We supply indexing units to a large analyser maker, and we need our own stepper motor for them: two phases, 0.9 degree full steps, 0.13 N m holding torque. Our driver gives 0.8 A a phase from 24 V, and the power supply allows 9.2 W for the motor, measured cold with both phases on. Most of the time the motor just holds a filter wheel still at full current. Between stops it turns the wheel, with no other load, at up to 600 rpm. A light fibre in a 2.5 mm sleeve has to pass straight through the turning shaft, from end to end.

It bolts to their existing bracket, a standard NEMA 17 face: 42 mm square, four M3 screws on a 31 mm square with 4.5 mm of thread for them, and a 22 mm locating boss 2 mm high. The shaft is round, 5 mm, and stands out 15 mm. Behind the face we have 31 mm, and the motor can weigh 200 g at most. The belt can pull 28 N sideways at the shaft tip. The cabinet is dry and fairly clean, up to 40 C, and the metal bracket sheds heat at 4 K/W. Their terminals take four loose stripped leads, 300 mm long, coming out of one side. Fitters tug on them, so the bundle has to stand 30 N.

Volume is 100,000 a year. They reopen the price every autumn and expect about 3% off, so I want to start at 5.50 euros ex works, and the later savings can't depend on hand work. Processes and suppliers are up to you.

---

**What the brief fixes**

The hard cases are holding at full current in 40 °C air, 28 N at the shaft tip, and 30 N on the leads. The 31 mm length and 200 g limit the layout. The price rules out housings machined from solid and loose hand-fitted parts.

**Getting 0.9° without a gear**

1. *Hybrid motor with 100 rotor teeth.* Four phase states a tooth pitch give 360 / (4 × 100) = 0.9°. A 50-tooth rotor makes 1.8° steps and would need half-stepping. A can-stack motor is cheaper, but its coarse steps need a gear, which adds backlash.
2. *Two toothed cores with a magnet between them.* Each core has ten 0.35 mm sheets. The NdFeB ring is 21 × 1.2 mm, magnetised along the axis. The cores stand half a tooth pitch (1.8°) apart. A larger ring would drive the teeth too far into saturation.
3. *Eight poles with shifted teeth.* Poles 90° apart span exactly 25 tooth pitches. Wound in opposite senses, their torques would cancel. The tooth groups are therefore shifted by −1.35, −0.45, +0.45 and +1.35°, twice round, so each pole lies a quarter pitch from the next.
4. *96 turns of 0.22 mm wire a pole.* Four coils of 39 mm a turn take 15 m, or 6.8 Ω. Two phases then use 2 × 0.8² × 6.8 = 8.7 W. More turns would add torque, but inductance grows with their square and 600 rpm would suffer.

**Keeping a 0.06 mm air gap**

5. *The caps centre in the stator bore.* The rotor is 24.88 mm in a 25 mm bore. M3 screws in the sheets' 3.4 mm holes could let a cap shift 0.2 mm, more than the gap. Each cap instead has a turned 24.98 mm spigot, 1.1 mm long, that enters three sheets. The spigot and the 16.01 mm bearing seat are turned in one chucking. Their clearances cost 0.01 and 0.005 mm of the gap.
6. *Two shielded 625 ball bearings.* Plain bushes cost less, but their running clearance and wear come out of the same gap. The tip load acts 18.5 mm ahead of the front bearing's middle, and the bearings are 19.2 mm apart. The front one carries 28 × 37.7 / 19.2 = 55 N and the rear one 27 N. Both are small for this bearing, which is rated for about 380 N at rest and 1,100 N turning, and shields suffice in a dry cabinet.
7. *A wave washer takes up the length.* The stator stack may vary by 0.15 mm, so a rigid clamp would leave play or crush the bearings. The washer presses with 49 N/mm × 0.25 mm = 12 N. A picked shim sets its height. A push on the shaft flattens it after 0.2 mm and leaves 0.3 mm between rotor and rear spigot.

**A shaft with a hole through it**

8. *Stainless 303, 5 mm outside and 3 mm inside.* The bore clears the 2.5 mm sleeve. Bending at the front bearing is 28 × 18.5 = 518 N mm, on a section modulus of 10.7 mm³: 48 N/mm². Doubled for the pressed-on bearing ring it is 97, under half of the roughly 200 N/mm² that 303 bears in endless turning. Plain steel would bridge the magnet and short its flux. 303 is practically non-magnetic, cuts freely and needs no plating.

**Heat and weight decide the caps**

9. *Die-cast aluminium A380.* Plastic would block the heat path to the bracket. The two caps weigh about 48 g; in zinc they would be some 70 g heavier and break the 200 g limit. Milling from solid takes too much machine time for a 5.50 euro motor. Casting gives the recesses, pockets and notch, and only the fits and mating faces are turned.
10. *One thread serves two screws.* Separate tie and mounting screws would crowd the corners. Each corner of the front cap has one M3 thread right through. The M3 × 20 tie screw enters from the rear and ends 5.05 mm from the mounting face, leaving that depth for the bracket screw. It engages 2.55 mm.

**Leads that can be pulled**

11. *A board and a gripping guide.* Leads soldered straight to the windings would pull on 0.22 mm wire, which breaks at about 10 N. The winding ends go round four posts of the rear insulator and onto a half-ring FR4 board. The leads are soldered flat to its two faces. A PA6-GF30 guide squeezes each lead between ribs, and its flanges stop on the rear cap after 0.15 mm of play, so the pull should bypass the solder.
12. *Moulded slot insulators.* Two PPS-GF40 formers line the slots from both ends; PA6 would age too fast against the hot coils. PPS is more brittle, so the lead test must also prove its staked pegs. The formers also carry the posts and guard walls, which avoids folded paper and hand-tied wires.

**How the pieces are made**

- Stator and rotor sheets: progressive dies. Half-sheared dimples lock the sheets; the same dies pierce holes in the last sheet. Every other sheet is turned half round, which evens out strip thickness. The stator bore is honed and the rotor ground after stacking.
- Caps: cast with draft and with stock on the turned faces, painted, then turned. The front cap is also drilled and tapped.
- Shaft: turned from bar, drilled, knurled and ground.
- Insulators, guide and spacers: injection moulded. Pegs are moulded straight and heat staked later.
- Board: etched, drilled and routed. A die-cut PET ring keeps its solder joints off the rear cap.
- Bought: bearings, magnet, wire, leads, washer, shim and screws.

**Building it up**

1. Stack and hone the stator, push in both insulators, and needle wind phase A, then B.
2. Solder the leads to the board, press the guide over them and stake it. Stake the board to the rear insulator and solder the winding ends.
3. Press the cores onto the knurl from opposite ends, with the magnet bonded between. Grind the rotor, then add spacers and bearings.
4. Lay the rear cap open side up. Add the PET ring, wave washer, shim and stator.
5. Lower the rotor in unmagnetised, so that it isn't pulled against the bore. Fit the front cap.
6. Tighten four screws to 0.6 N m with thread locker, magnetise and test.

For service the motor is replaced whole. Once it is opened, the magnetised rotor is pulled against the bore.

**Check against the brief**

- 0.9° steps, two phases: met.
- 0.13 N m holding: to be tested cold, missed hot on the estimate. That is 0.135 N m at 20 °C, and the magnet weakens as it warms, by about 0.11% a kelvin: at 89 °C (40 + 85 × 4 / 6.9) about 0.125 N m is left. The stack and both cores need more sheets, within the 3 mm and 20 g to spare; how many has to be worked out with the turns, as longer ones take more watts.
- 9.2 W cold at 0.8 A: met, 8.7 W. At 7.1 Ω, the top of the wire's tolerance, it is 9.1 W.
- 600 rpm on 24 V: to be tested. At 1 kHz the estimated 7.6 mH is 48 Ω, which leaves about half the current. The buyer must tell us the wheel's inertia and ramp, to work out the torque it needs.
- Fibre sleeve: met, 3 mm bore.
- NEMA 17 face and shaft: met. The boss is 21.984 mm. The tie screw leaves 5.05 mm, or 4.8 mm of full thread behind the countersink; a short stack and short caps can take 0.3 mm of that, which leaves 4.5 mm. The screw is therefore ordered with its length held to +0/−0.3 mm. A bracket screw that reaches deeper hits the tie screw. With the tie screw's head 0.25 mm nearer the face, only 4.25 mm would be left at worst.
- 31 mm behind the face: met, 28 mm.
- 200 g: met, 180 g calculated.
- 28 N at the tip: met, by the stress and bearing loads above. In the air gap the shaft bends by 518 × 19.2² / (15.6 × 193,000 × 26.7) = 0.002 mm.
- Full current at 40 °C: met on the estimate, to be tested. 8.7 W × (4 + an estimated 2.9 K/W) is 60 K; with hot copper it is about 79 K in 20 °C air and 85 K in 40 °C air. Class B wire allows 80 K, which keeps 10 K for hot spots under its 130 °C, and would miss by about 5 K. The wire is therefore class F, which allows 105 K and so covers the 91 K that a motor at the full 9.2 W would reach. Its hottest spot is then at 141 °C (40 + 91 + 10), which the PPS formers bear (about 200 °C). The guide and spacers touch no coil. A heat-stabilised grade of PA6-GF30 bears about 120 °C, enough for the spacers at the iron's 93 °C (40 + 91 × 4 / 6.9). The guide lies 0.4 mm over the top coil, so its temperature has to be measured; above 120 °C it needs PPS too. The estimated 2.9 K/W is the weakest point, and a heat run must confirm it. On a plastic bracket the holding current must drop to about 0.6 A.
- Four 300 mm leads from one side: met.
- 30 N on the leads: to be tested. The leads pass 0.4 mm over the top coil, too close for PVC, which bears 105 °C at most. Their insulation is therefore cross-linked polyethylene for 150 °C. The grip depends on it and its ageing, and the staked pegs take the first of the pull, until the flanges touch the cap.
- 5.50 euros: not costed. Cast caps, shared sheet dies, in-place winding and standard bearings serve it. The 3% off every autumn isn't shown either: savings without hand work have to be worked out with the costing.
- 100,000 a year: the processes suit it, with dies, moulds, automatic lathes and boards in panels. The line itself is to be tested: the picked shim and eight soldered joints a motor need automatic stations, or they become hand work.

**What comes next**

The model that follows doesn't have the extra sheets yet, and the points below hold up its release.

1. Settle sheets and turns, and measure the torque hot.
2. Make the heat run.
3. Test the lead pull and 600 rpm, and cost the motor.

design.py (build123d, millimetres) builds the pieces and their assembly, and ends with product, the parts list, where each made piece names the folder of its shop programs. Its other words: bodies: what moves as one, the first standing still; joins: how the copies of a body hold; joints: a tree, each at 0 in the pose drawn; flexible: thin and springy; cables: drawn only; order: each copy with the way it comes from, and how far; show: about six seconds of the product at work; set: formed after fitting; in_place: wound, tied or threaded where it sits; yearly: how many are made in a year; spec: the ratings, loads, sizes and flows of such a product; drives: what moves each axis.

FILE: design.py
"""NEMA 17 hybrid stepper motor: two phases, 0.9 degree steps, 0.13 N m, hollow shaft, four flying leads.

A piece has the motor's axis as its z and the side of the leads as its +y, unless it says otherwise.
Stations (..._AT) are measured along the axis, from the mounting face to the rear.
"""
from functools import cache
from math import copysign, cos, radians, sin, tan

from build123d import *


# NEMA 17 mounting face
FRAME = 42
HOLE_SQUARE = 31
THREAD_D, THREAD_PITCH, THREAD_MOUTH_D = 3, 0.5, 3.5
BOSS_D, BOSS_H = 22, 2
PILOT_D = BOSS_D - 0.016  # 22 h8 for the bracket's bore
SHAFT_D, SHAFT_OUT = 5, 15

# Laminations
SHEET = 0.35
STATOR_SHEETS = 32  # the stack is gauged under load, and passes within 0.15 of its length
CORE_SHEETS = 10  # in each of the two rotor cores
STACK_CORNER, STACK_CORNER_R = 7.5, 3
MARK_W, MARK_DEPTH, MARK_Y = 1.4, 0.5, 7.8  # the notch that shows which way a sheet lies
TIE_HOLE_D = 3.4
DIMPLE_D, DIMPLE_H, DIMPLE_GRIP = 1.2, 0.2, 0.04  # interlocks between the sheets
STATOR_DIMPLE, ROTOR_DIMPLE_R = (11.3, 18.6), 8

# Magnetic circuit
POLES, POLE_TEETH, ROTOR_TEETH = 8, 10, 100
POLE_PITCH, TOOTH_PITCH = 360 / POLES, 360 / ROTOR_TEETH
STEP = TOOTH_PITCH / 4  # 0.9 degree
BORE_D, AIR_GAP = 25, 0.06
ROTOR_D = BORE_D - 2 * AIR_GAP
TOOTH_DEPTH, STATOR_GROOVE_W = 0.4, 0.4
ROTOR_CHAMFER = 0.2  # leads the rotor into the bore
ROTOR_TOOTH_W = 0.35  # no narrower than the sheet is thick
NECK_W, SHOE_BACK, YOKE, SLOT_OPENING, SLOT_R = 3.2, 13.6, 18.7, 1.9, 0.2  # shoe and yoke from the axis
MAGNET_D, MAGNET_BORE, MAGNET_T = 21, 5.4, 1.2  # a larger one drives the teeth too far into saturation, and gives less torque

# Shaft and 625 bearings
SHAFT_BORE, SHAFT_CHAMFER, BORE_CHAMFER = 3, 0.5, 0.15  # the bore runs right through
OUTPUT_D, JOURNAL_D = SHAFT_D - 0.006, SHAFT_D + 0.006  # 5 h7 for the coupling, 5 m5 in the bearings
KNURL_D, KNURL_LEAD, CORE_BORE = 5.15, 0.3, 5.1  # over the crests, which are ground to size after knurling
BEARING_D, BEARING_W, BEARING_CHAMFER = 16, 5, 0.3
INNER_RING_D, OUTER_RING_BORE, BALL_D, BALLS, RACE_PLAY = 8.5, 12.6, 2.8, 7, 0.02
SHIELD_BORE, SHIELD_D, SHIELD_T, SHIELD_SINK = 8.7, 13.6, 0.3, 0.3
BALL_CIRCLE_R = (BEARING_D + SHAFT_D) / 4
SPACER_D, SPACER_BORE = 7.8, 5.3
WASHER_D, WASHER_BORE, WASHER_T, WASHER_WAVES = 15.7, 12, 0.2, 3  # 49 N/mm
WASHER_GAP, WASHER_FREE, WASHER_DRAWN = 0.4, 0.65, 0.6  # 12 N and 600 MPa as fitted; pushed flat, 22 N and 1090 MPa, so it takes no set
SHIM_D, SHIM_BORE, SHIM_T = 15.85, 10, 0.15  # DIN 988 10 x 16, picked from 0.1 to 0.5 to set the washer's gap; thin with bearings of full width
ROTOR_END_GAP = 0.3  # to the front spigot; 0.5 is left to the rear one, of which a push on the shaft takes 0.2

# Die-cast caps
FRONT_L, REAR_L = 7.6, 9.2
CAP_CORNER, CAP_CORNER_R, CAP_EDGE_R, BOSS_CHAMFER = 4, 1.5, 0.7, 0.3
OPENING_D = 9
OUTSIDE_DRAFT, PIN_DRAFT, INSIDE_DRAFT, CAST_R, STOCK = 1, 2, 3, 0.8, 0.4
RECESS, RECESS_R, CAP_FLOOR = 19.1, 2, 2  # eight-sided room for the coil ends, from the axis
HUB_D = BORE_D + 2 * STOCK
SPIGOT_D, SPIGOT_H, SPIGOT_RELIEF, SPIGOT_CHAMFER = 24.98, 1.1, 0.2, 0.3  # centres the cap in three sheets of the stator
SEAT_D, SEAT_CHAMFER = 16.01, 0.3  # 16 H7
SHOULDER_BORE, SHOULDER_H = 13.6, 0.5
TAP_CORE_D = 2.5
LEDGE_DEPTH, DEEP_RECESS, SCREW_PAD_R = 3.6, 18.7, 4.2  # the rear cap's recess steps in round the screw heads
COUNTERBORE_D, SCREW_HOLE_D = 6.2, 3.6
SCREW_L, HEAD_D, HEAD_H = 20, 5.6, 2.4  # ordered with the length held to +0/-0.3
MOUNTING_DEPTH, DEPTH_RESERVE = 4.5, 0.55  # NEMA 17 free thread; the reserve covers the countersink (0.25), a short stack (0.15) and the caps (0.15)
NOTCH_W, NOTCH_L = 8.5, 6.5
NOTCH_STEP_W, NOTCH_STEP_Y = 10.8, 19.8  # keeps the lead guide in
POCKET_D, POCKET_PLAY = 4, 0.7  # room round and over a post of an insulator

# Insulators and coils
LINER_PLAY, LINER_GAP, LINER_DRAFT = 0.05, 0.4, 0.5
LINER_T = 0.65  # 0.55 at the tip
SADDLE_T, SADDLE_R = 0.6, 0.5  # over the end of each pole
WALL = YOKE - LINER_PLAY  # from the axis; the wall goes on from the liners
WALL_H, LIP_R, LIP_H, MOULD_DRAFT = 2.7, 13.3, 2.7, 1
NEEDLE_GAP = 2.2
POST_D, POST_OUT, POST_SIDE = 1.6, 18.9, 6  # two on the wall behind each slanted pole, outside the slots and the winding needle's path
FENCE_H, LINK_GATE_W = 3.8, 6.2  # the front wall is higher, and keeps the links between the coils off the cap
PEG_D, PEG_HEAD_D, PEG_HEAD_H = 1, 1.8, 0.5
WIRE_D, WIRE_PITCH = 0.22, 0.26  # bare, and as laid in its class F enamel
FULL_LAYERS, LAYER_TURNS, OUTER_TURNS, COIL_BUILD = 7, 13, 8, 1.85  # the layers nest, so every other one is a turn short; the outer one is part full
TURNS = FULL_LAYERS * LAYER_TURNS - FULL_LAYERS // 2 + OUTER_TURNS  # 6.8 ohms and about 7.6 mH a phase
COIL_H = LAYER_TURNS * WIRE_PITCH

# Leads, their guide and the board
LEAD_D, CONDUCTOR_D = 1.3, 0.5  # 26 AWG, in cross-linked polyethylene for 150 °C
LEAD_H = 3.5  # the front pair, behind the stack
GUIDE_SINK, GUIDE_PLAY = 0.5, 0.15
MOUTH_W, MOUTH_FLARE = 2.9, 0.3  # takes two leads of 1.3 side by side
COMB_FROM, COMB_W = 16.7, 6.6  # the part of the guide that reaches in over the top coil
LEAD_IN, LEAD_IN_ANGLE = 0.4, 30  # for the leads into the guide, and for the guide into the cap
CHANNEL_W, LEAD_SPREAD = 1.2, 1.65
DIVIDER_END, DIVIDER_R = 19.6, 0.3  # the wedge between the channels
RIB_R, RIB_H, RIB_Y = 0.6, 0.2, (17.3, 18.2, 19.1)  # on the two sides of a channel by turns
TONGUE_T, TONGUE_PLAY = 0.7, 0.1  # on the rear insulator; it shuts the guide's slot
GUIDE_PEG, LUG_W, LUG_R = (4.7, 16), 2.2, 0.5
BOARD_T, BOARD_BORE_R, BOARD_PLAY, BOARD_R, EAR_R, PEG_HOLE_D = 0.8, 13.6, 0.5, 0.5, 1.35, 1.1
LEAD_PAD_Y, LEAD_PAD_W = (14.1, 16), 1.4
TAIL_PAD_OUT, TAIL_HOLE_D, TAIL_NOTCH_W = 15.3, 0.5, 1.4
FILM_T, FILM_BORE_R, FILM_INSET = 0.25, 13.8, 0.85  # clear of the cast radii of the cap's floor

# Stations
STACK_L = STATOR_SHEETS * SHEET
CORE_L = CORE_SHEETS * SHEET
ROTOR_L = 2 * CORE_L + MAGNET_T
STACK_END_AT = FRONT_L + STACK_L
BODY_L = STACK_END_AT + REAR_L
FRONT_BEARING_AT = 1
ROTOR_AT = FRONT_L + SPIGOT_H + ROTOR_END_GAP
SPACER_L = ROTOR_AT - FRONT_BEARING_AT - BEARING_W
REAR_BEARING_AT = ROTOR_AT + ROTOR_L + SPACER_L
SHIM_AT = REAR_BEARING_AT + BEARING_W
REAR_SEAT_FLOOR = BODY_L - SHIM_AT - SHIM_T - WASHER_GAP
SHAFT_END_AT = BODY_L - 0.5  # open to the rear
SCREW_HEAD_AT = MOUNTING_DEPTH + DEPTH_RESERVE + SCREW_L
BOARD_H = LEAD_H + CONDUCTOR_D / 2  # the board's edge lies between the stripped ends of the two pairs
BOARD_TOP = BOARD_H + BOARD_T
WINDOW_INSET = LINER_PLAY + LINER_T
LEAD_IN_W = LEAD_IN * tan(radians(LEAD_IN_ANGLE))

BASE = (Align.CENTER, Align.CENTER, Align.MIN)
OUTWARD, UPWARD = (Align.MIN, Align.CENTER), (Align.CENTER, Align.MIN)


def polar(r, angle):
    return r * cos(radians(angle)), r * sin(radians(angle))


def turned(point, angle):
    return tuple(Vector(point).rotate(Axis.Z, angle))[:2]


def screw_places():
    return GridLocations(HOLE_SQUARE, HOLE_SQUARE, 2, 2)


def slot_places(r=0):
    return PolarLocations(r, POLES, POLE_PITCH / 2)


def by_slot(slot, out=POST_OUT):
    """The place beside a slot, on the side of its slanted pole."""
    return turned((out, POST_SIDE), slot * POLE_PITCH) if slot % 2 else turned((out, -POST_SIDE), (slot + 1) * POLE_PITCH)


FRONT_POSTS = [by_slot(k) for k in range(POLES)]
REAR_POSTS = FRONT_POSTS[:POLES // 2]


def across_pole(pole, r):
    """The plane that cuts a pole at r from the axis; its z points outward and its y along the motor."""
    return Rot(Z=pole * POLE_PITCH) * Plane.YZ.offset(r).location


@cache
def octagon(apothem):
    with BuildSketch() as sketch:
        RegularPolygon(apothem, POLES, major_radius=False, rotation=POLE_PITCH / 2)
    return sketch.sketch


# ---------------------------------------------------------------- stator and rotor laminations

def neck_root(inset=0):
    """How far from the axis the side of a pole's neck meets the back of its shoe."""
    half = radians(POLE_PITCH / 2)
    return (SHOE_BACK + inset - (NECK_W / 2 + inset) * sin(half)) / cos(half)


def slot_corners(inset=0):
    """The five corners of the winding slot that lies on +x."""
    side = [turned((r, NECK_W / 2 + inset), -POLE_PITCH / 2) for r in (neck_root(inset), YOKE - inset)]
    return [*side, ((YOKE - inset) / cos(radians(POLE_PITCH / 2)), 0), *[(x, -y) for x, y in side[::-1]]]


def teeth_middle(pole):
    """The teeth of each pole stand a quarter pitch from those of the last, so poles of one phase are half a pitch apart."""
    return pole * POLE_PITCH + (pole % 4 - 1.5) * STEP


def groove_angles(pole):
    return [teeth_middle(pole) + (k - POLE_TEETH / 2) * TOOTH_PITCH for k in range(1, POLE_TEETH)]


def slot_outline(pole):
    """The slot after this pole, with its opening between the outer teeth of two shoes."""
    middle, edge = (pole + 0.5) * POLE_PITCH, (POLE_TEETH / 2 - 0.25) * TOOTH_PITCH
    first, last = teeth_middle(pole) + edge, teeth_middle(pole + 1) - edge
    inner, root = BORE_D / 2 - 1, BORE_D / 2 + TOOTH_DEPTH
    room = [(SHOE_BACK, -SLOT_OPENING / 2), *slot_corners(), (SHOE_BACK, SLOT_OPENING / 2)]
    return [polar(inner, first), polar(root, first), *[turned(p, middle) for p in room], polar(root, last), polar(inner, last)]


def winding_slot(pole):
    with BuildSketch() as slot:
        Polygon(*slot_outline(pole), align=None)
        fillet(slot.vertices().sort_by_distance((0, 0, 0))[-5:], SLOT_R)
    return slot.sketch


def interlocks(places):
    """Place and diameter of each dimple. A large one lies opposite a small one, and is pressed into it in the next sheet, which is turned half round."""
    return [*[(p, DIMPLE_D + DIMPLE_GRIP) for p in places], *[(turned(p, 180), DIMPLE_D) for p in places]]


def stator_dimples():
    a, b = STATOR_DIMPLE
    return interlocks([(b, a), (-b, a), (-a, -b), (a, -b)])


def rotor_dimples():
    return interlocks([(ROTOR_DIMPLE_R, 0), (0, ROTOR_DIMPLE_R)])


@cache
def stator_profile():
    with BuildSketch() as profile:
        Rectangle(FRAME, FRAME)
        chamfer(profile.vertices(), STACK_CORNER)
        fillet(profile.vertices(), STACK_CORNER_R)
        with Locations((-FRAME / 2, MARK_Y)):
            RectangleRounded(2 * MARK_DEPTH, MARK_W, SLOT_R, mode=Mode.SUBTRACT)
        with screw_places():
            Circle(TIE_HOLE_D / 2, mode=Mode.SUBTRACT)
        Circle(BORE_D / 2, mode=Mode.SUBTRACT)
        add([winding_slot(pole) for pole in range(POLES)], mode=Mode.SUBTRACT)
        with Locations(*[Rot(Z=a) * Pos(BORE_D / 2, 0) for pole in range(POLES) for a in groove_angles(pole)]):
            Rectangle(2 * TOOTH_DEPTH, STATOR_GROOVE_W, mode=Mode.SUBTRACT)
    return profile.sketch


@cache
def rotor_profile():
    with BuildSketch() as profile:
        Circle(ROTOR_D / 2 - TOOTH_DEPTH)
        with PolarLocations(ROTOR_D / 2, ROTOR_TEETH):
            Rectangle(3 * TOOTH_DEPTH, ROTOR_TOOTH_W)
        Circle(ROTOR_D / 2, mode=Mode.INTERSECT)
        Circle(CORE_BORE / 2, mode=Mode.SUBTRACT)
    return profile.sketch


def lamination(profile, dimples, last):
    """Half-sheared dimples lock each sheet into the next; the last sheet of a stack has holes for them."""
    with BuildPart() as sheet:
        extrude(profile, SHEET)
        for place, d in dimples:
            with Locations(place):
                Cylinder(d / 2, SHEET if last else DIMPLE_H, align=BASE, mode=Mode.SUBTRACT)
            if not last:
                with Locations((*place, SHEET)):
                    Cylinder(d / 2, DIMPLE_H, align=BASE)
    return sheet.part


def make_stator_lamination():
    return lamination(stator_profile(), stator_dimples(), last=False)


def make_stator_end_lamination():
    return lamination(stator_profile(), stator_dimples(), last=True)


def make_rotor_lamination():
    return lamination(rotor_profile(), rotor_dimples(), last=False)


def make_rotor_end_lamination():
    rim = ROTOR_D / 2
    with BuildPart() as sheet:
        add(lamination(rotor_profile(), rotor_dimples(), last=True))
        with BuildSketch(Plane.XZ):  # lead-in on the tips of the teeth
            Polygon((rim - 2 * ROTOR_CHAMFER, SHEET + ROTOR_CHAMFER), (rim + ROTOR_CHAMFER, SHEET - 2 * ROTOR_CHAMFER), (rim + ROTOR_CHAMFER, SHEET + ROTOR_CHAMFER), align=None)
        revolve(axis=Axis.Z, mode=Mode.SUBTRACT)
    return sheet.part


# ---------------------------------------------------------------- caps: z = 0 on the outer face

def cap_outside(length, face_stock):
    """The drafted block of a cap, with stock on the face that meets the stack."""
    with BuildPart() as block:
        with BuildSketch(Plane.XY.offset(length + STOCK)) as outline:
            Rectangle(FRAME, FRAME)
            chamfer(outline.vertices(), CAP_CORNER)
            fillet(outline.vertices(), CAP_CORNER_R)
        extrude(amount=-(length + STOCK + face_stock), taper=OUTSIDE_DRAFT)
        fillet(block.edges().group_by(Axis.Z)[0], CAP_EDGE_R + face_stock)
    return block.part


def cone(d, start, end, draft, tip_r=0):
    """A round boss or core pin: d across at its start, and narrower by the draft toward its end."""
    with BuildPart() as pin:
        with BuildSketch(Plane.XY.offset(start)):
            Circle(d / 2)
        extrude(amount=end - start, taper=draft)
        if tip_r:
            fillet(pin.edges().sort_by(Axis.Z)[-1 if end > start else 0], tip_r)
    return pin.part


def with_draft(size, depth, draft):
    """The size at the mouth of a hole that has this size so far down."""
    return size + 2 * depth * tan(radians(draft))


def recess(outline, length, top, floor, hub=False):
    """The steel that forms a recess from top down to floor; a hub rises in its middle."""
    with BuildPart() as steel:
        extrude(Plane.XY.offset(top) * outline, floor - top, taper=INSIDE_DRAFT)
        if hub:
            add(cap_hub(length), mode=Mode.SUBTRACT)
            fillet(steel.edges().group_by(Axis.Z)[0], CAST_R)
    return steel.part


def post_pocket(length, post_h):
    return cone(POCKET_D, length + STOCK, length - post_h - POCKET_PLAY, INSIDE_DRAFT, CAST_R)


def cap_hub(length):
    top = length + SPIGOT_H + STOCK
    return cone(with_draft(HUB_D, top - CAP_FLOOR, PIN_DRAFT), CAP_FLOOR, top, PIN_DRAFT)


@cache
def coil_recess():
    with BuildSketch() as outline:
        add(octagon(RECESS))
        fillet(outline.vertices(), RECESS_R)
    return outline.sketch


@cache
def deep_recess(inset=0):
    with BuildSketch() as outline:
        add(octagon(DEEP_RECESS - inset))
        with screw_places():
            Circle(SCREW_PAD_R + inset, mode=Mode.SUBTRACT)
        fillet(outline.vertices(), RECESS_R - inset)
    return outline.sketch


def cap_turning(length, seat_floor):
    """What the lathe takes off the inner side: stack face, spigot and bearing seat, all in one chucking."""
    top, spigot, seat = length + SPIGOT_H, SPIGOT_D / 2, SEAT_D / 2
    with BuildPart() as cut:
        with BuildSketch(Plane.XZ):
            Polygon((0, seat_floor), (seat, seat_floor), (seat, top - SEAT_CHAMFER), (seat + SEAT_CHAMFER, top),
                    (spigot - SPIGOT_CHAMFER, top), (spigot, top - SPIGOT_CHAMFER), (spigot, length - SPIGOT_RELIEF),
                    (spigot + 1, length - SPIGOT_RELIEF), (spigot + 1, length), (FRAME, length), (FRAME, top + 1), (0, top + 1), align=None)
        revolve(axis=Axis.Z)
    return cut.part


@cache
def front_outside():
    with BuildPart() as body:
        add(cap_outside(FRONT_L, STOCK))
        add(cone(BOSS_D + 2 * STOCK, -STOCK, -BOSS_H, INSIDE_DRAFT))
    return body.part


@cache
def front_casting():
    top, relief = FRONT_L + SPIGOT_H + STOCK, FRONT_BEARING_AT - SHOULDER_H
    with BuildPart() as casting:
        add(front_outside())
        add(cap_hub(FRONT_L))
        add(recess(coil_recess(), FRONT_L, FRONT_L + STOCK, CAP_FLOOR, hub=True), mode=Mode.SUBTRACT)
        with Locations(*FRONT_POSTS):
            add(post_pocket(FRONT_L, FENCE_H), mode=Mode.SUBTRACT)
        add(cone(BEARING_D - STOCK, top, FRONT_BEARING_AT + STOCK, INSIDE_DRAFT), mode=Mode.SUBTRACT)
        add(cone(SHOULDER_BORE, FRONT_BEARING_AT + STOCK, relief, INSIDE_DRAFT), mode=Mode.SUBTRACT)
        add(cone(with_draft(OPENING_D, relief + BOSS_H, INSIDE_DRAFT), relief, -BOSS_H, INSIDE_DRAFT), mode=Mode.SUBTRACT)
        with screw_places():
            add(cone(TAP_CORE_D, FRONT_L + STOCK, CAP_FLOOR, PIN_DRAFT), mode=Mode.SUBTRACT)
            add(cone(THREAD_MOUTH_D + STOCK, FRONT_L + STOCK, FRONT_L - STOCK, 45), mode=Mode.SUBTRACT)
    return casting.part


def make_front_cap():
    with BuildPart() as cap:
        add(front_casting())
        add(cap_turning(FRONT_L, FRONT_BEARING_AT), mode=Mode.SUBTRACT)
        with BuildSketch(Plane.XZ):  # NEMA 17 flange and locating boss
            Polygon((FRAME, 0), (PILOT_D / 2, 0), (PILOT_D / 2, BOSS_CHAMFER - BOSS_H), (PILOT_D / 2 - BOSS_CHAMFER, -BOSS_H), (FRAME, -BOSS_H), align=None)
        revolve(axis=Axis.Z, mode=Mode.SUBTRACT)
        with Locations(Plane.YX):  # M3 through: mounting screws from the front, tie screws from the rear
            with screw_places():
                CounterSinkHole(THREAD_D / 2, THREAD_MOUTH_D / 2, counter_sink_angle=90)
    return cap.part


@cache
def rear_outside():
    depth = BODY_L - SCREW_HEAD_AT
    with BuildPart() as body:
        add(cap_outside(REAR_L, 0))
        with screw_places():
            add(cone(with_draft(COUNTERBORE_D, depth, INSIDE_DRAFT), 0, depth, INSIDE_DRAFT), mode=Mode.SUBTRACT)
    return body.part


@cache
def rear_casting():
    parting, ledge, head = REAR_L + STOCK, REAR_L - LEDGE_DEPTH, BODY_L - SCREW_HEAD_AT
    with BuildPart() as casting:
        add(rear_outside())
        add(recess(coil_recess(), REAR_L, parting, ledge), mode=Mode.SUBTRACT)
        add(cap_hub(REAR_L))
        add(recess(deep_recess(), REAR_L, ledge, CAP_FLOOR, hub=True), mode=Mode.SUBTRACT)
        with Locations(*REAR_POSTS):
            add(post_pocket(REAR_L, BOARD_TOP + PEG_HEAD_H), mode=Mode.SUBTRACT)
        add(cone(BEARING_D - STOCK, parting + SPIGOT_H, REAR_SEAT_FLOOR + STOCK, INSIDE_DRAFT, CAST_R), mode=Mode.SUBTRACT)
        add(cone(with_draft(OPENING_D, REAR_SEAT_FLOOR + STOCK, INSIDE_DRAFT), REAR_SEAT_FLOOR + STOCK, 0, INSIDE_DRAFT), mode=Mode.SUBTRACT)
        with screw_places():
            add(cone(with_draft(SCREW_HOLE_D, parting - head, PIN_DRAFT), parting, head, PIN_DRAFT), mode=Mode.SUBTRACT)
        with BuildSketch(Plane.XY.offset(REAR_L - NOTCH_L)):  # stepped notch for the lead guide
            with Locations((0, COMB_FROM)):
                Rectangle(NOTCH_W, FRAME / 2, align=UPWARD)
                Rectangle(NOTCH_STEP_W, NOTCH_STEP_Y - COMB_FROM, align=UPWARD)
        extrude(amount=NOTCH_L + STOCK, taper=-OUTSIDE_DRAFT, mode=Mode.SUBTRACT)
    return casting.part


def make_rear_cap():
    with BuildPart() as cap:
        add(rear_casting())
        add(cap_turning(REAR_L, REAR_SEAT_FLOOR), mode=Mode.SUBTRACT)
    return cap.part


# ---------------------------------------------------------------- insulators: z = 0 on the end of the stack

GUIDE_FROM, GUIDE_TOP = WALL + GUIDE_PLAY, FRAME / 2 - GUIDE_SINK


def peg(seat, top, staked):
    """Passes through the board from seat to top. Its head is heat staked from a straight end of the same volume."""
    head = copysign(PEG_HEAD_H, top - seat)
    with BuildPart() as pin:
        if staked:
            add(cone(PEG_D, seat, top, 0))
            add(cone(PEG_HEAD_D, top, top + head, 0, PEG_HEAD_H / 2))
        else:
            add(cone(PEG_D, seat, top + head * (PEG_HEAD_D / PEG_D) ** 2, 0, PEG_D / 4))
    return pin.part


def insulator(wall_h):
    window = slot_corners(WINDOW_INSET)
    with BuildSketch() as needle_gaps:
        with slot_places(SHOE_BACK):
            Rectangle(4, NEEDLE_GAP)
    with BuildPart() as former:
        with BuildSketch():  # outer wall
            add(octagon(WALL))
        extrude(amount=wall_h, taper=LINER_DRAFT)
        with BuildSketch():
            add(octagon(YOKE - WINDOW_INSET))
        extrude(amount=wall_h, taper=-LINER_DRAFT, mode=Mode.SUBTRACT)
        with BuildSketch():  # lips that keep the coils off the rotor
            Polygon(*[turned(p, (k + 0.5) * POLE_PITCH) for k in range(POLES) for p in (window[0], window[-1])], align=None)
            Circle(LIP_R, mode=Mode.SUBTRACT)
            add(needle_gaps.sketch, mode=Mode.SUBTRACT)
        extrude(amount=LIP_H, taper=MOULD_DRAFT)
        with BuildSketch(*[across_pole(k, neck_root(WINDOW_INSET) - 0.5) for k in range(POLES)]) as saddle:
            Rectangle(NECK_W + 2 * WINDOW_INSET, SADDLE_T, align=UPWARD)
            fillet(saddle.vertices().group_by(Axis.Y)[-1], SADDLE_R)
        extrude(amount=YOKE - WINDOW_INSET - neck_root(WINDOW_INSET) + 1)
        with BuildSketch():  # slot liners
            with slot_places():
                Polygon(*slot_corners(LINER_PLAY), align=None)
                Polygon(*window, align=None, mode=Mode.SUBTRACT)
            add(needle_gaps.sketch, mode=Mode.SUBTRACT)
        extrude(amount=-(STACK_L - LINER_GAP) / 2, taper=LINER_DRAFT)
    return former.part


def make_front_insulator():
    """The links between the coils run along the inside of its wall, and pass each slot behind a post."""
    with BuildPart() as former:
        add(insulator(FENCE_H))
        with BuildSketch(Plane.XY.offset(WALL_H)):
            with slot_places(WALL):
                Rectangle(LINK_GATE_W, LINK_GATE_W)
        extrude(amount=FENCE_H, taper=-MOULD_DRAFT, mode=Mode.SUBTRACT)
        with Locations(*FRONT_POSTS):
            add(cone(POST_D, 0, FENCE_H, LINER_DRAFT, POST_D / 4))
    return former.part


def make_rear_insulator(staked=True):
    """The four ends of the windings are wrapped round its posts, which then carry the board."""
    with BuildPart() as former:
        add(insulator(WALL_H))
        with Locations(*REAR_POSTS):
            add(cone(POST_D, 0, BOARD_H, LINER_DRAFT))
            add(peg(BOARD_H, BOARD_TOP, staked))
        with BuildSketch():  # tongue that locates the lead guide and shuts its slot
            with Locations((0, WALL - LINER_T / 2)):
                Rectangle(TONGUE_T, GUIDE_TOP - WALL, align=UPWARD)
            with Locations((0, GUIDE_TOP - TONGUE_T)):
                Rectangle(MOUTH_W + 2 * (LEAD_IN_W - TONGUE_PLAY), TONGUE_T, align=UPWARD)
        extrude(amount=WALL_H, taper=LINER_DRAFT)
        fillet(former.faces().sort_by(Axis.Y)[-1].edges().sort_by(Axis.Z)[-1], MOUTH_FLARE)
    return former.part


COIL_W, COIL_L = NECK_W + 2 * WINDOW_INSET, STACK_L + 2 * SADDLE_T
COIL_TOP = SADDLE_T + COIL_BUILD
COIL_FROM = (neck_root(WINDOW_INSET) + YOKE - WINDOW_INSET - COIL_H) / 2


def make_coil():
    """Magnet wire, needle wound on one pole about this z."""
    with BuildPart() as coil:
        with BuildSketch():
            RectangleRounded(COIL_W + 2 * COIL_BUILD, COIL_L + 2 * COIL_BUILD, SADDLE_R + COIL_BUILD)
        extrude(amount=COIL_H)
        fillet(coil.edges().filter_by(Plane.XY), 2 * WIRE_PITCH)
        with BuildSketch():
            RectangleRounded(COIL_W, COIL_L, SADDLE_R)
        extrude(amount=COIL_H, mode=Mode.SUBTRACT)
    return coil.part


# ---------------------------------------------------------------- connections

GUIDE_PEGS = [GUIDE_PEG, (-GUIDE_PEG[0], GUIDE_PEG[1])]
TAIL_PADS = [by_slot(k, TAIL_PAD_OUT) for k in range(POLES // 2)]  # to the blue, red, black and green lead
BOARD_RIM = DEEP_RECESS - BOARD_PLAY
TAIL_NOTCHES = [(BOARD_RIM, TAIL_PADS[0][1]), (TAIL_PADS[1][0], BOARD_RIM), (TAIL_PADS[2][0], BOARD_RIM), (-BOARD_RIM, TAIL_PADS[3][1])]
COMB_H, CHANNEL_FLOOR = WALL_H + GUIDE_PLAY, LEAD_H + 1.5 * LEAD_D + 0.05
GUIDE_PARTING = NOTCH_L - GUIDE_PLAY - LEAD_IN


@cache
def board_outline():
    with BuildSketch() as outline:
        add(deep_recess(BOARD_PLAY))
        with Locations(*REAR_POSTS):
            Circle(EAR_R)
        fillet([v for v in outline.vertices() if any(abs(v.distance_to(post) - EAR_R) < 0.01 for post in REAR_POSTS)], BOARD_R)
        with Locations(*TAIL_NOTCHES):  # each winding end comes up through a notch, onto its pad
            RectangleRounded(TAIL_NOTCH_W, TAIL_NOTCH_W, BOARD_R, mode=Mode.SUBTRACT)
        with Locations((0, COMB_FROM - GUIDE_PLAY)):  # bay for the lead guide
            RectangleRounded(COMB_W + 4 * GUIDE_PLAY, FRAME, BOARD_R, align=UPWARD, mode=Mode.SUBTRACT)
        Circle(BOARD_BORE_R, mode=Mode.SUBTRACT)
        split(bisect_by=Plane.ZX)
        fillet(outline.vertices().group_by(Axis.Y)[0], BOARD_R)
    return outline.sketch


def make_connection_board():
    with BuildPart() as board:
        extrude(board_outline(), BOARD_T, dir=(0, 0, 1))
        for places, d in ((REAR_POSTS + GUIDE_PEGS, PEG_HOLE_D), (TAIL_PADS, TAIL_HOLE_D)):
            with Locations(*places):
                Hole(d / 2)
    return board.part


def make_insulating_ring():
    """Self-adhesive film on the floor of the rear cap, behind the solder joints."""
    with BuildPart() as ring:
        with BuildSketch():
            add(deep_recess(FILM_INSET))
            Circle(FILM_BORE_R, mode=Mode.SUBTRACT)
        extrude(amount=FILM_T)
    return ring.part


def channel_x(y):
    """The middle of a channel: the two lie apart at the board, and meet in the guide's mouth."""
    mouth = (MOUTH_W - CHANNEL_W) / 2
    return mouth + (LEAD_SPREAD - mouth) * max(GUIDE_TOP - 2 * MOUTH_FLARE - y, 0) / (GUIDE_TOP - 2 * MOUTH_FLARE - COMB_FROM)


def both_sides(points):
    return [*points, *[(-x, y) for x, y in points[::-1]]]


def guide_slot():
    """The steel that forms both channels and their flared mouth, with two ribs on each side; it is wider between the guide's legs."""
    throat = GUIDE_TOP - MOUTH_FLARE
    side = [(channel_x(y) + CHANNEL_W / 2, y) for y in (COMB_FROM - 0.3, throat - MOUTH_FLARE, throat)]
    with BuildPart() as steel:
        with BuildSketch():
            Polygon(*both_sides([*side, (MOUTH_W / 2 + 1, throat + 1), (MOUTH_W / 2 + 1, throat + 2)]), align=None)
            with Locations(*both_sides([(channel_x(y) + CHANNEL_W / 2 + RIB_R - RIB_H, y) for y in RIB_Y[::2]])):
                Circle(RIB_R, mode=Mode.SUBTRACT)
            offset(amount=LEAD_IN_W + CHANNEL_FLOOR * tan(radians(LINER_DRAFT)), kind=Kind.INTERSECTION)
        extrude(amount=COMB_H, taper=LINER_DRAFT)
        for height, taper in ((LEAD_IN, LEAD_IN_ANGLE), (CHANNEL_FLOOR - COMB_H - LEAD_IN, LINER_DRAFT)):
            extrude(steel.faces().sort_by(Axis.Z)[-1], height, taper=taper)
        with BuildSketch(Plane.YZ):  # flare of the floor
            Polygon((throat - 1, CHANNEL_FLOOR - 1), (GUIDE_TOP, CHANNEL_FLOOR - 1), (GUIDE_TOP, CHANNEL_FLOOR + MOUTH_FLARE), align=None)
        extrude(amount=MOUTH_W / 2 - 0.1, both=True)
    return steel.part


def guide_divider():
    """The wedge between the two phases, standing on z = 0. Its ribs face the gaps between those of the slot."""
    with BuildPart() as wedge:
        with BuildSketch() as outline:
            Polygon(*both_sides([(channel_x(y) - CHANNEL_W / 2, y) for y in (COMB_FROM + GUIDE_PLAY, DIVIDER_END)]), align=None)
            fillet(outline.vertices(), DIVIDER_R)
            with Locations(*both_sides([(channel_x(y) - CHANNEL_W / 2 - RIB_R + RIB_H, y) for y in RIB_Y[1::2]])):
                Circle(RIB_R)
        extrude(amount=CHANNEL_FLOOR - COMB_H - LEAD_IN, taper=LINER_DRAFT)
        extrude(wedge.faces().sort_by(Axis.Z)[-1], LEAD_IN, taper=LEAD_IN_ANGLE)
    return wedge.part


def make_lead_guide(staked=True):
    """z = 0 on the end of the stack. It is pressed over the soldered leads and staked to the board.
    Its ribbed channels grip each lead from both sides, and its flanges pass their pull on to the rear cap."""
    back, (peg_x, peg_y) = Plane.XY.offset(GUIDE_PARTING), GUIDE_PEG
    with BuildPart() as guide:
        with BuildSketch(back) as legs:
            with Locations((0, GUIDE_FROM)):
                Rectangle(NOTCH_W - 2 * GUIDE_PLAY, GUIDE_TOP - GUIDE_FROM, align=UPWARD)
                Rectangle(NOTCH_STEP_W - 2 * GUIDE_PLAY, NOTCH_STEP_Y - GUIDE_PLAY - GUIDE_FROM, align=UPWARD)
        extrude(amount=TONGUE_PLAY - GUIDE_PARTING, taper=LINER_DRAFT)
        with BuildSketch(back) as comb:
            with Locations((0, COMB_FROM)):
                Rectangle(COMB_W, NOTCH_STEP_Y - COMB_FROM, align=UPWARD)
        extrude(amount=COMB_H - GUIDE_PARTING, taper=LINER_DRAFT)
        for section in (legs, comb):  # lead-in for the cap's notch
            extrude(section.sketch, LEAD_IN, taper=LEAD_IN_ANGLE)
        with BuildSketch(back):  # lugs on the board
            with Locations(*both_sides([(peg_x, peg_y - LUG_W / 2)])):
                RectangleRounded(LUG_W, BOARD_RIM - peg_y + LUG_W / 2, LUG_R, align=UPWARD)
            with Locations((0, COMB_FROM)):
                Rectangle(2 * peg_x, BOARD_RIM - COMB_FROM, align=UPWARD)
        extrude(amount=BOARD_TOP - GUIDE_PARTING)
        add(guide_slot(), mode=Mode.SUBTRACT)
        with Locations(Pos(Z=CHANNEL_FLOOR) * Rot(Y=180)):
            add(guide_divider())
        with Locations(*GUIDE_PEGS):
            add(peg(BOARD_TOP, BOARD_H, staked))
    return guide.part


# ---------------------------------------------------------------- rotor

def make_shaft():
    """z = 0 in the mounting face. The knurled seat of the cores lies between the two ground journals."""
    out, r, bore, seat, front, rear = OUTPUT_D / 2, JOURNAL_D / 2, SHAFT_BORE / 2, KNURL_D / 2, -SHAFT_OUT, SHAFT_END_AT
    with BuildPart() as shaft:
        with BuildSketch(Plane.XZ):
            Polygon((bore, front + BORE_CHAMFER), (bore + BORE_CHAMFER, front), (out - SHAFT_CHAMFER, front), (out, front + SHAFT_CHAMFER),
                    (out, 0), (r, FRONT_BEARING_AT / 2), (r, ROTOR_AT - KNURL_LEAD), (seat, ROTOR_AT), (seat, ROTOR_AT + ROTOR_L),
                    (r, ROTOR_AT + ROTOR_L + KNURL_LEAD), (r, rear - SHAFT_CHAMFER), (r - SHAFT_CHAMFER, rear),
                    (bore + BORE_CHAMFER, rear), (bore, rear - BORE_CHAMFER), align=None)
        revolve(axis=Axis.Z)
    return shaft.part


def ring(d, bore, height):
    with BuildPart() as plain:
        Cylinder(d / 2, height, align=BASE)
        Hole(bore / 2)
    return plain.part


def make_spacer():
    with BuildPart() as spacer:
        add(cone(SPACER_D, 0, SPACER_L, MOULD_DRAFT))
        add(cone(SPACER_BORE, 0, SPACER_L, -LINER_DRAFT), mode=Mode.SUBTRACT)
    return spacer.part


# ---------------------------------------------------------------- bought parts

def make_magnet():
    return ring(MAGNET_D, MAGNET_BORE, MAGNET_T)


def make_bearing_inner_ring():
    with BuildPart() as inner:
        add(ring(INNER_RING_D, SHAFT_D, BEARING_W))
        with Locations((0, 0, BEARING_W / 2)):
            Torus(BALL_CIRCLE_R, BALL_D / 2 + RACE_PLAY, mode=Mode.SUBTRACT)
    return inner.part


def make_bearing_outer_ring():
    """With its balls and its two shields."""
    with BuildPart() as outer:
        add(ring(BEARING_D, SHIELD_BORE, BEARING_W))
        chamfer(outer.edges().filter_by(GeomType.CIRCLE).group_by(SortBy.RADIUS)[-1], BEARING_CHAMFER)
        with Locations((0, 0, 0), (0, 0, BEARING_W)):
            Cylinder(SHIELD_D / 2, 2 * SHIELD_SINK, mode=Mode.SUBTRACT)
        with Locations((0, 0, BEARING_W / 2)):
            Cylinder(OUTER_RING_BORE / 2, BEARING_W - 2 * (SHIELD_SINK + SHIELD_T), mode=Mode.SUBTRACT)
            with PolarLocations(BALL_CIRCLE_R, BALLS):
                Sphere(BALL_D / 2)
    return outer.part


def make_shim():
    return ring(SHIM_D, SHIM_BORE, SHIM_T)


def make_wave_washer():
    """Its crests stand a little into the shim and the cap, which it presses apart."""
    rise = (WASHER_DRAWN - WASHER_T) / 2
    edges = [Edge.make_spline([(*polar(d / 2, a), rise * cos(radians(WASHER_WAVES * a)) - WASHER_T / 2) for a in range(0, 360, 10)], periodic=True)
             for d in (WASHER_BORE, WASHER_D)]
    with BuildPart() as washer:
        add(Solid.extrude(Face.make_surface_from_curves(*edges), (0, 0, WASHER_T)))
    return washer.part


def make_tie_screw():
    with BuildPart() as screw:
        Cylinder(HEAD_D / 2, HEAD_H, align=BASE)
        fillet(screw.edges().sort_by(Axis.Z)[-1], 1.3)
        Cylinder(THREAD_D / 2, SCREW_L, align=(Align.CENTER, Align.CENTER, Align.MAX))
        chamfer(screw.edges().sort_by(Axis.Z)[0], 0.35)
        with BuildSketch(Plane.XZ.shift_origin((0, 0, HEAD_H)), Plane.YZ.shift_origin((0, 0, HEAD_H))):  # cross recess
            Polygon((-1.6, 0), (-0.4, -1.7), (0.4, -1.7), (1.6, 0), align=None)
        extrude(amount=0.35, both=True, mode=Mode.SUBTRACT)
    return screw.part


# ---------------------------------------------------------------- assembly

MOTOR = Plane(origin=(0, 0, FRAME / 2), x_dir=(-1, 0, 0), z_dir=(0, 1, 0)).location
FLIP = Rot(Y=180)


def at(station, turn=0):
    return MOTOR * Location((0, 0, station), (0, 0, turn))


def core_sheet(core, k):
    """The cores are stacked outward from the magnet. Every other sheet is turned half round, and the rear core half a tooth pitch against the front one."""
    return at(ROTOR_AT + ROTOR_L / 2, 180 * k + core * TOOTH_PITCH / 2) * (Pos() if core else FLIP) * Pos(Z=MAGNET_T / 2 + k * SHEET)

if __name__ == "__main__":
    stator_sheet, rotor_sheet, rotor_end_sheet = make_stator_lamination(), make_rotor_lamination(), make_rotor_end_lamination()
    coil, spacer, screw = make_coil(), make_spacer(), make_tie_screw()
    inner_ring, outer_ring = make_bearing_inner_ring(), make_bearing_outer_ring()
    assembly = Compound(children=[
        at(0) * make_front_cap(),  # Front cap-1
        at(BODY_L) * FLIP * make_rear_cap(),  # Rear cap-1
        *[at(FRONT_L + k * SHEET, 180 * (k + 1)) * stator_sheet for k in range(STATOR_SHEETS - 1)],  # Stator lamination
        at(STACK_END_AT - SHEET) * make_stator_end_lamination(),  # Stator end lamination-1
        at(FRONT_L) * FLIP * make_front_insulator(),  # Front insulator-1
        at(STACK_END_AT) * make_rear_insulator(),  # Rear insulator-1
        *[at(FRONT_L + STACK_L / 2) * across_pole(k, COIL_FROM) * coil for k in range(POLES)],  # Coil
        at(STACK_END_AT + BOARD_H) * make_connection_board(),  # Connection board-1
        at(BODY_L - CAP_FLOOR - FILM_T) * make_insulating_ring(),  # Insulating ring-1
        at(STACK_END_AT) * make_lead_guide(),  # Lead guide-1
        at(0) * make_shaft(),  # Shaft-1
        *[core_sheet(core, k) * rotor_sheet for core in range(2) for k in range(CORE_SHEETS - 1)],  # Rotor lamination
        *[core_sheet(core, CORE_SHEETS - 1) * rotor_end_sheet for core in range(2)],  # Rotor end lamination
        at(ROTOR_AT + CORE_L) * make_magnet(),  # Magnet-1
        at(ROTOR_AT) * FLIP * spacer,  # Spacer-1
        at(ROTOR_AT + ROTOR_L) * spacer,  # Spacer-2
        *[at(station) * inner_ring for station in (FRONT_BEARING_AT, REAR_BEARING_AT)],  # Bearing inner ring
        *[at(station) * outer_ring for station in (FRONT_BEARING_AT, REAR_BEARING_AT)],  # Bearing outer ring
        at(SHIM_AT) * make_shim(),  # Shim-1
        at(SHIM_AT + SHIM_T + WASHER_GAP / 2) * make_wave_washer(),  # Wave washer-1
        *[at(SCREW_HEAD_AT) * place * screw for place in screw_places()],  # Tie screw
    ])


def copies(name, first, last):
    return [f"{name}-{k}" for k in range(first, last + 1)]


def steps(names, way, travel):
    return [{"put": [name], "from": way, "travel": travel} for name in names]


def point(x, y, h):
    """A place h behind the stack."""
    return list((at(STACK_END_AT) * Pos(x, y, h)).position)


def lead(colour, side, row, outside):
    """A lead from the edge of the board, through its channel and out of the motor, and its stripped end, which runs straight on along its pad."""
    def at_y(y):
        return ["frame", point(side * channel_x(y), y, LEAD_H + row * LEAD_D)]

    return [{"d": LEAD_D, "finish": f"{colour} plastic", "through": [*map(at_y, (COMB_FROM, RIB_Y[1], DIVIDER_END, GUIDE_TOP)), *[["frame", list(p)] for p in outside]]},
            {"d": CONDUCTOR_D, "finish": "tin", "through": [at_y(LEAD_PAD_Y[0] + CONDUCTOR_D), at_y(COMB_FROM)]}]


def by_pole(pole, out, across, h):
    return point(*turned((out, across), pole * POLE_PITCH), h)


def on_coil(pole, side, h):
    return by_pole(pole, COIL_FROM + COIL_H - 2 * WIRE_D, side * COIL_W / 2, h)


def round_post(slot, angles, h, rise=0):
    """Places on the post of a slot; at 0 degrees the wire lies behind it."""
    (x, y), outward = by_slot(slot), (slot + 1 - slot % 2) * POLE_PITCH
    ways = [polar((POST_D + WIRE_PITCH) / 2, outward + a) for a in angles]
    return [point(x + u, y + v, h + rise * k / len(ways)) for k, (u, v) in enumerate(ways)]


def magnet_wire(points):
    return {"d": WIRE_D, "finish": "copper", "through": [["frame", p] for p in points]}


def link(pole, h):
    """At the front, from a coil to the next but one: inside the wall at each pole, and behind the post of each slot."""
    inside, gate, top = YOKE - WINDOW_INSET - WIRE_PITCH, COIL_W / 2 + COIL_BUILD + WIRE_PITCH, -STACK_L - COIL_TOP + WIRE_D
    behind = [round_post(slot, (-60, -20, 20, 45) if slot % 2 else (-45, -20, 20, 60), h) for slot in (pole, pole + 1)]
    return magnet_wire([on_coil(pole, 1, top), by_pole(pole, inside, gate, h), *behind[0],
                        *[by_pole(pole + 1, inside, across, h) for across in (-gate, 0, gate)],
                        *behind[1], by_pole(pole + 2, inside, -gate, h), on_coil(pole + 2, -1, top)])


def tail(pole, side, slot):
    """At the rear, from a coil once round its post, up through the board's notch and onto its pad."""
    notch, way = Vector(TAIL_NOTCHES[slot]) * (1 - WIRE_D / BOARD_RIM), 1 if slot % 2 else -1
    wrap = round_post(slot, [180 + way * a for a in range(0, 316, 45)], WALL_H + WIRE_PITCH, 2 * WIRE_PITCH)
    return magnet_wire([on_coil(pole, side, COIL_TOP - WIRE_D), on_coil(pole, 1.5 * side, COIL_TOP + WIRE_PITCH), *wrap,
                        *[point(notch.X, notch.Y, h) for h in (BOARD_H - WIRE_PITCH, BOARD_TOP + WIRE_PITCH)], point(*TAIL_PADS[slot], BOARD_TOP + WIRE_D / 2)])


REAR, FRONT, UP = [0, 1, 0], [0, -1, 0], [0, 0, 1]
BLACK = "#38383a paint"
HOLDING_TORQUE = 0.13  # N m, at 0.8 A in both phases
LEADS = [  # colour, side and row in the guide, and its way above the motor
    ("#303034", -1, 1, [(2.2, 23.5, 52), (3.7, 23.4, 62), (5, 23.4, 72)]),
    ("#00968c", -1, 0, [(0.7, 21.9, 52), (0.7, 21.9, 62), (0.9, 22, 72)]),
    ("#23448f", 1, 0, [(-1.1, 22.1, 46), (-0.8, 22.4, 53), (0.2, 24, 62), (1.4, 25, 72)]),
    ("#d8404a", 1, 1, [(0.6, 23.5, 52), (2.2, 23.4, 62), (3.4, 23.4, 72)]),
]
stack = [*copies("Stator lamination", 1, STATOR_SHEETS - 1), "Stator end lamination-1"]
cores = [[*copies("Rotor lamination", 1 + k * (CORE_SHEETS - 1), (k + 1) * (CORE_SHEETS - 1)), f"Rotor end lamination-{k + 1}"] for k in range(2)]
coils = copies("Coil", 1, POLES)

product = {
    "name": "NEMA 17 hybrid stepper motor, 0.9 degree",
    "yearly": 100000,
    "pieces": {
        "Front cap": {"folder": "front_cap", "material": "aluminium A380", "finish": "aluminium", "inside": BLACK},
        "Rear cap": {"folder": "rear_cap", "material": "aluminium A380", "finish": BLACK},
        "Stator lamination": {"folder": "stator_lamination", "material": "electrical steel M270-35A", "finish": BLACK},
        "Stator end lamination": {"folder": "stator_end_lamination", "material": "electrical steel M270-35A", "finish": BLACK},
        "Front insulator": {"folder": "front_insulator", "material": "PPS-GF40", "finish": "white plastic"},
        "Rear insulator": {"folder": "rear_insulator", "material": "PPS-GF40", "finish": "white plastic", "set": True},
        "Connection board": {"folder": "connection_board", "material": "FR4", "finish": "green plastic"},
        "Insulating ring": {"folder": "insulating_ring", "material": "PET", "finish": "white plastic"},
        "Lead guide": {"folder": "lead_guide", "material": "PA6-GF30", "finish": "white plastic", "set": True},
        "Shaft": {"folder": "shaft", "material": "stainless steel 303", "finish": "stainless steel"},
        "Rotor lamination": {"folder": "rotor_lamination", "material": "electrical steel M270-35A", "finish": "steel"},
        "Rotor end lamination": {"folder": "rotor_end_lamination", "material": "electrical steel M270-35A", "finish": "steel"},
        "Spacer": {"folder": "spacer", "material": "PA6-GF30", "finish": "white plastic"},
        "Coil": {"bought": f"enamelled copper wire {WIRE_D} mm, class F, 0.8 A, {TURNS} turns wound in place", "material": "copper", "finish": "copper", "grams": 1.26},
        "Magnet": {"bought": f"NdFeB ring magnet N35SH {MAGNET_D} x {MAGNET_BORE} x {MAGNET_T}", "finish": "nickel", "material": "steel", "grams": 2.9},
        "Bearing inner ring": {"bought": "BEARING 625"},
        "Bearing outer ring": {"bought": "BEARING 625"},
        "Shim": {"bought": f"shim ring DIN 988 10 x 16 x {SHIM_T}", "material": "steel", "finish": "steel", "grams": 0.14},
        "Wave washer": {"bought": f"wave washer {WASHER_BORE} x {WASHER_D} x {WASHER_T}, free height {WASHER_FREE}, 12 N at {WASHER_GAP}", "material": "spring steel", "finish": "blackened steel", "grams": 0.13, "flexible": True},
        # 2.55 of thread engages, 1.95 at the least, which strips at about 2.1 kN. Tightened to 0.6 N m (1 kN), on thread locker that isn't drawn
        "Tie screw": {"bought": f"ISO7045 M{THREAD_D}x{SCREW_L}", "finish": "zinc steel"},
    },
    "bodies": {
        "frame": ["Front cap-1"],
        "rotor": ["Shaft-1", *cores[0], *cores[1], "Magnet-1", *copies("Spacer", 1, 2), *copies("Bearing inner ring", 1, 2)],
    },
    "joins": [
        *[[a, b, "press"] for pile in (stack, *cores) for a, b in zip(pile, pile[1:])],
        *[[sheet, "Shaft-1", "press"] for sheet in cores[0] + cores[1]],
        *[[name, "Shaft-1", "press"] for name in copies("Bearing inner ring", 1, 2)],
        *[["Magnet-1", core[0], "glue"] for core in cores],
        *[[name, former, "linked"] for name in coils for former in ("Front insulator-1", "Rear insulator-1")],
        *[[name, "Connection board-1", "stake"] for name in ("Rear insulator-1", "Lead guide-1")],
        ["Insulating ring-1", "Rear cap-1", "glue"],
    ],
    "joints": [{"name": "shaft", "type": "hinge", "on": "frame", "moves": "rotor", "at": [0, 0, FRAME / 2], "axis": FRONT}],
    "drives": [{"joint": "shaft", "by": ["Coil-1", "Magnet-1"], "rated": HOLDING_TORQUE, "peak": HOLDING_TORQUE, "speed": 3600, "brake": False}],
    # Supply: an outside driver with two H-bridges, 12 to 24 V, chopped to 0.8 A (5.8 V) a phase. 26 AWG bears 2 A.
    # Phase A: black lead, J1, J7, Coil-3, -1, -7, -5, J8, J2, green lead.
    # Phase B: red lead, J3, J6, Coil-2, -4, -6, -8, J5, J4, blue lead.
    # The motor has no brake, sensor or stop circuit. The leads are 300 long; the first 30 outside are drawn
    "cables": [
        *[cable for way in LEADS for cable in lead(*way)],
        *[link(pole, -STACK_L - WALL_H - WIRE_PITCH) for pole in (4, 6, 0)], tail(2, 1, 2), tail(4, -1, 3),
        *[link(pole, -STACK_L - WALL_H - 2.5 * WIRE_PITCH) for pole in (1, 3, 5)], tail(1, 1, 1), tail(7, 1, 0),
    ],
    # The cores go on from opposite ends, each over fresh knurl, in a comb that sets their offset.
    # The leads are soldered to both faces of the board on the bench, and the guide is pressed over them before the board goes on.
    # The motor is built up on its rear cap, which lies open side up, so washer and shim lie centred in the bearing seat.
    # The rotor is not yet magnetised, and is lowered by its ground shaft in a guide bush.
    "order": [
        {"group": "lead set", "steps": [{"put": ["Connection board-1"]}, *steps(["Lead guide-1"], REAR, 8)]},
        {"group": "stator", "steps": [
            {"put": stack[:1]}, *steps(stack[1:], REAR, 2),
            *steps(["Front insulator-1"], FRONT, 10), *steps(["Rear insulator-1"], REAR, 10),
            {"put": coils[0::2], "in_place": "wound"}, {"put": coils[1::2], "in_place": "wound"},
            *steps(["@lead set"], REAR, 8)]},
        *[{"group": name, "steps": [{"put": core[:1]}, *steps(core[1:], way, 2)]} for name, core, way in zip(("front core", "rear core"), cores, (FRONT, REAR))],
        {"group": "rotor", "steps": [
            {"put": ["Shaft-1"]}, *steps(["@front core"], FRONT, 30), *steps(["Magnet-1", "@rear core", "Spacer-2"], REAR, 22), *steps(["Spacer-1"], FRONT, 30),
            {"put": ["Bearing inner ring-1", "Bearing outer ring-1"], "from": FRONT, "travel": 25},
            {"put": ["Bearing inner ring-2", "Bearing outer ring-2"], "from": REAR, "travel": 10}]},
        {"put": ["Rear cap-1"]},
        *steps(["Insulating ring-1", "Wave washer-1", "Shim-1", "@stator"], FRONT, 12), *steps(["@rotor", "Front cap-1"], FRONT, 28),
        {"put": copies("Tie screw", 1, 4), "from": REAR, "travel": 25},
    ],
    "show": [
        *[{"move": {"shaft": k * STEP}, "seconds": 0.15} for k in range(1, 5)],
        *[{"move": {"shaft": k * 100 * STEP}, "seconds": 0.7} for k in range(1, 5)],
        {"move": {"shaft": -360}, "seconds": 2.6, "steady": True},
    ],
    # 24 V is the driver's supply. The 9.2 W of the rating (8.7 W as wound, cold) leave through the flange; from coils to iron is 2.9 K/W.
    # In free air or on plastic (8 K/W) the driver is set to hold with 0.6 A, and the winding rises 68 K.
    "spec": {"size": [FRAME, BODY_L + SHAFT_OUT, FRAME], "grams": 180, "mates": [["Front cap-1", "NEMA 17"]], "volts": 24, "watts": 9.2,
             "loads": [{"joint": "shaft", "newton_metres": HOLDING_TORQUE}, {"on": "Shaft-1", "newtons": 28, "way": [0, 0, -1], "at": [0, -SHAFT_OUT, FRAME / 2]},
                       {"on": "Lead guide-1", "newtons": 30, "way": UP}]},
}
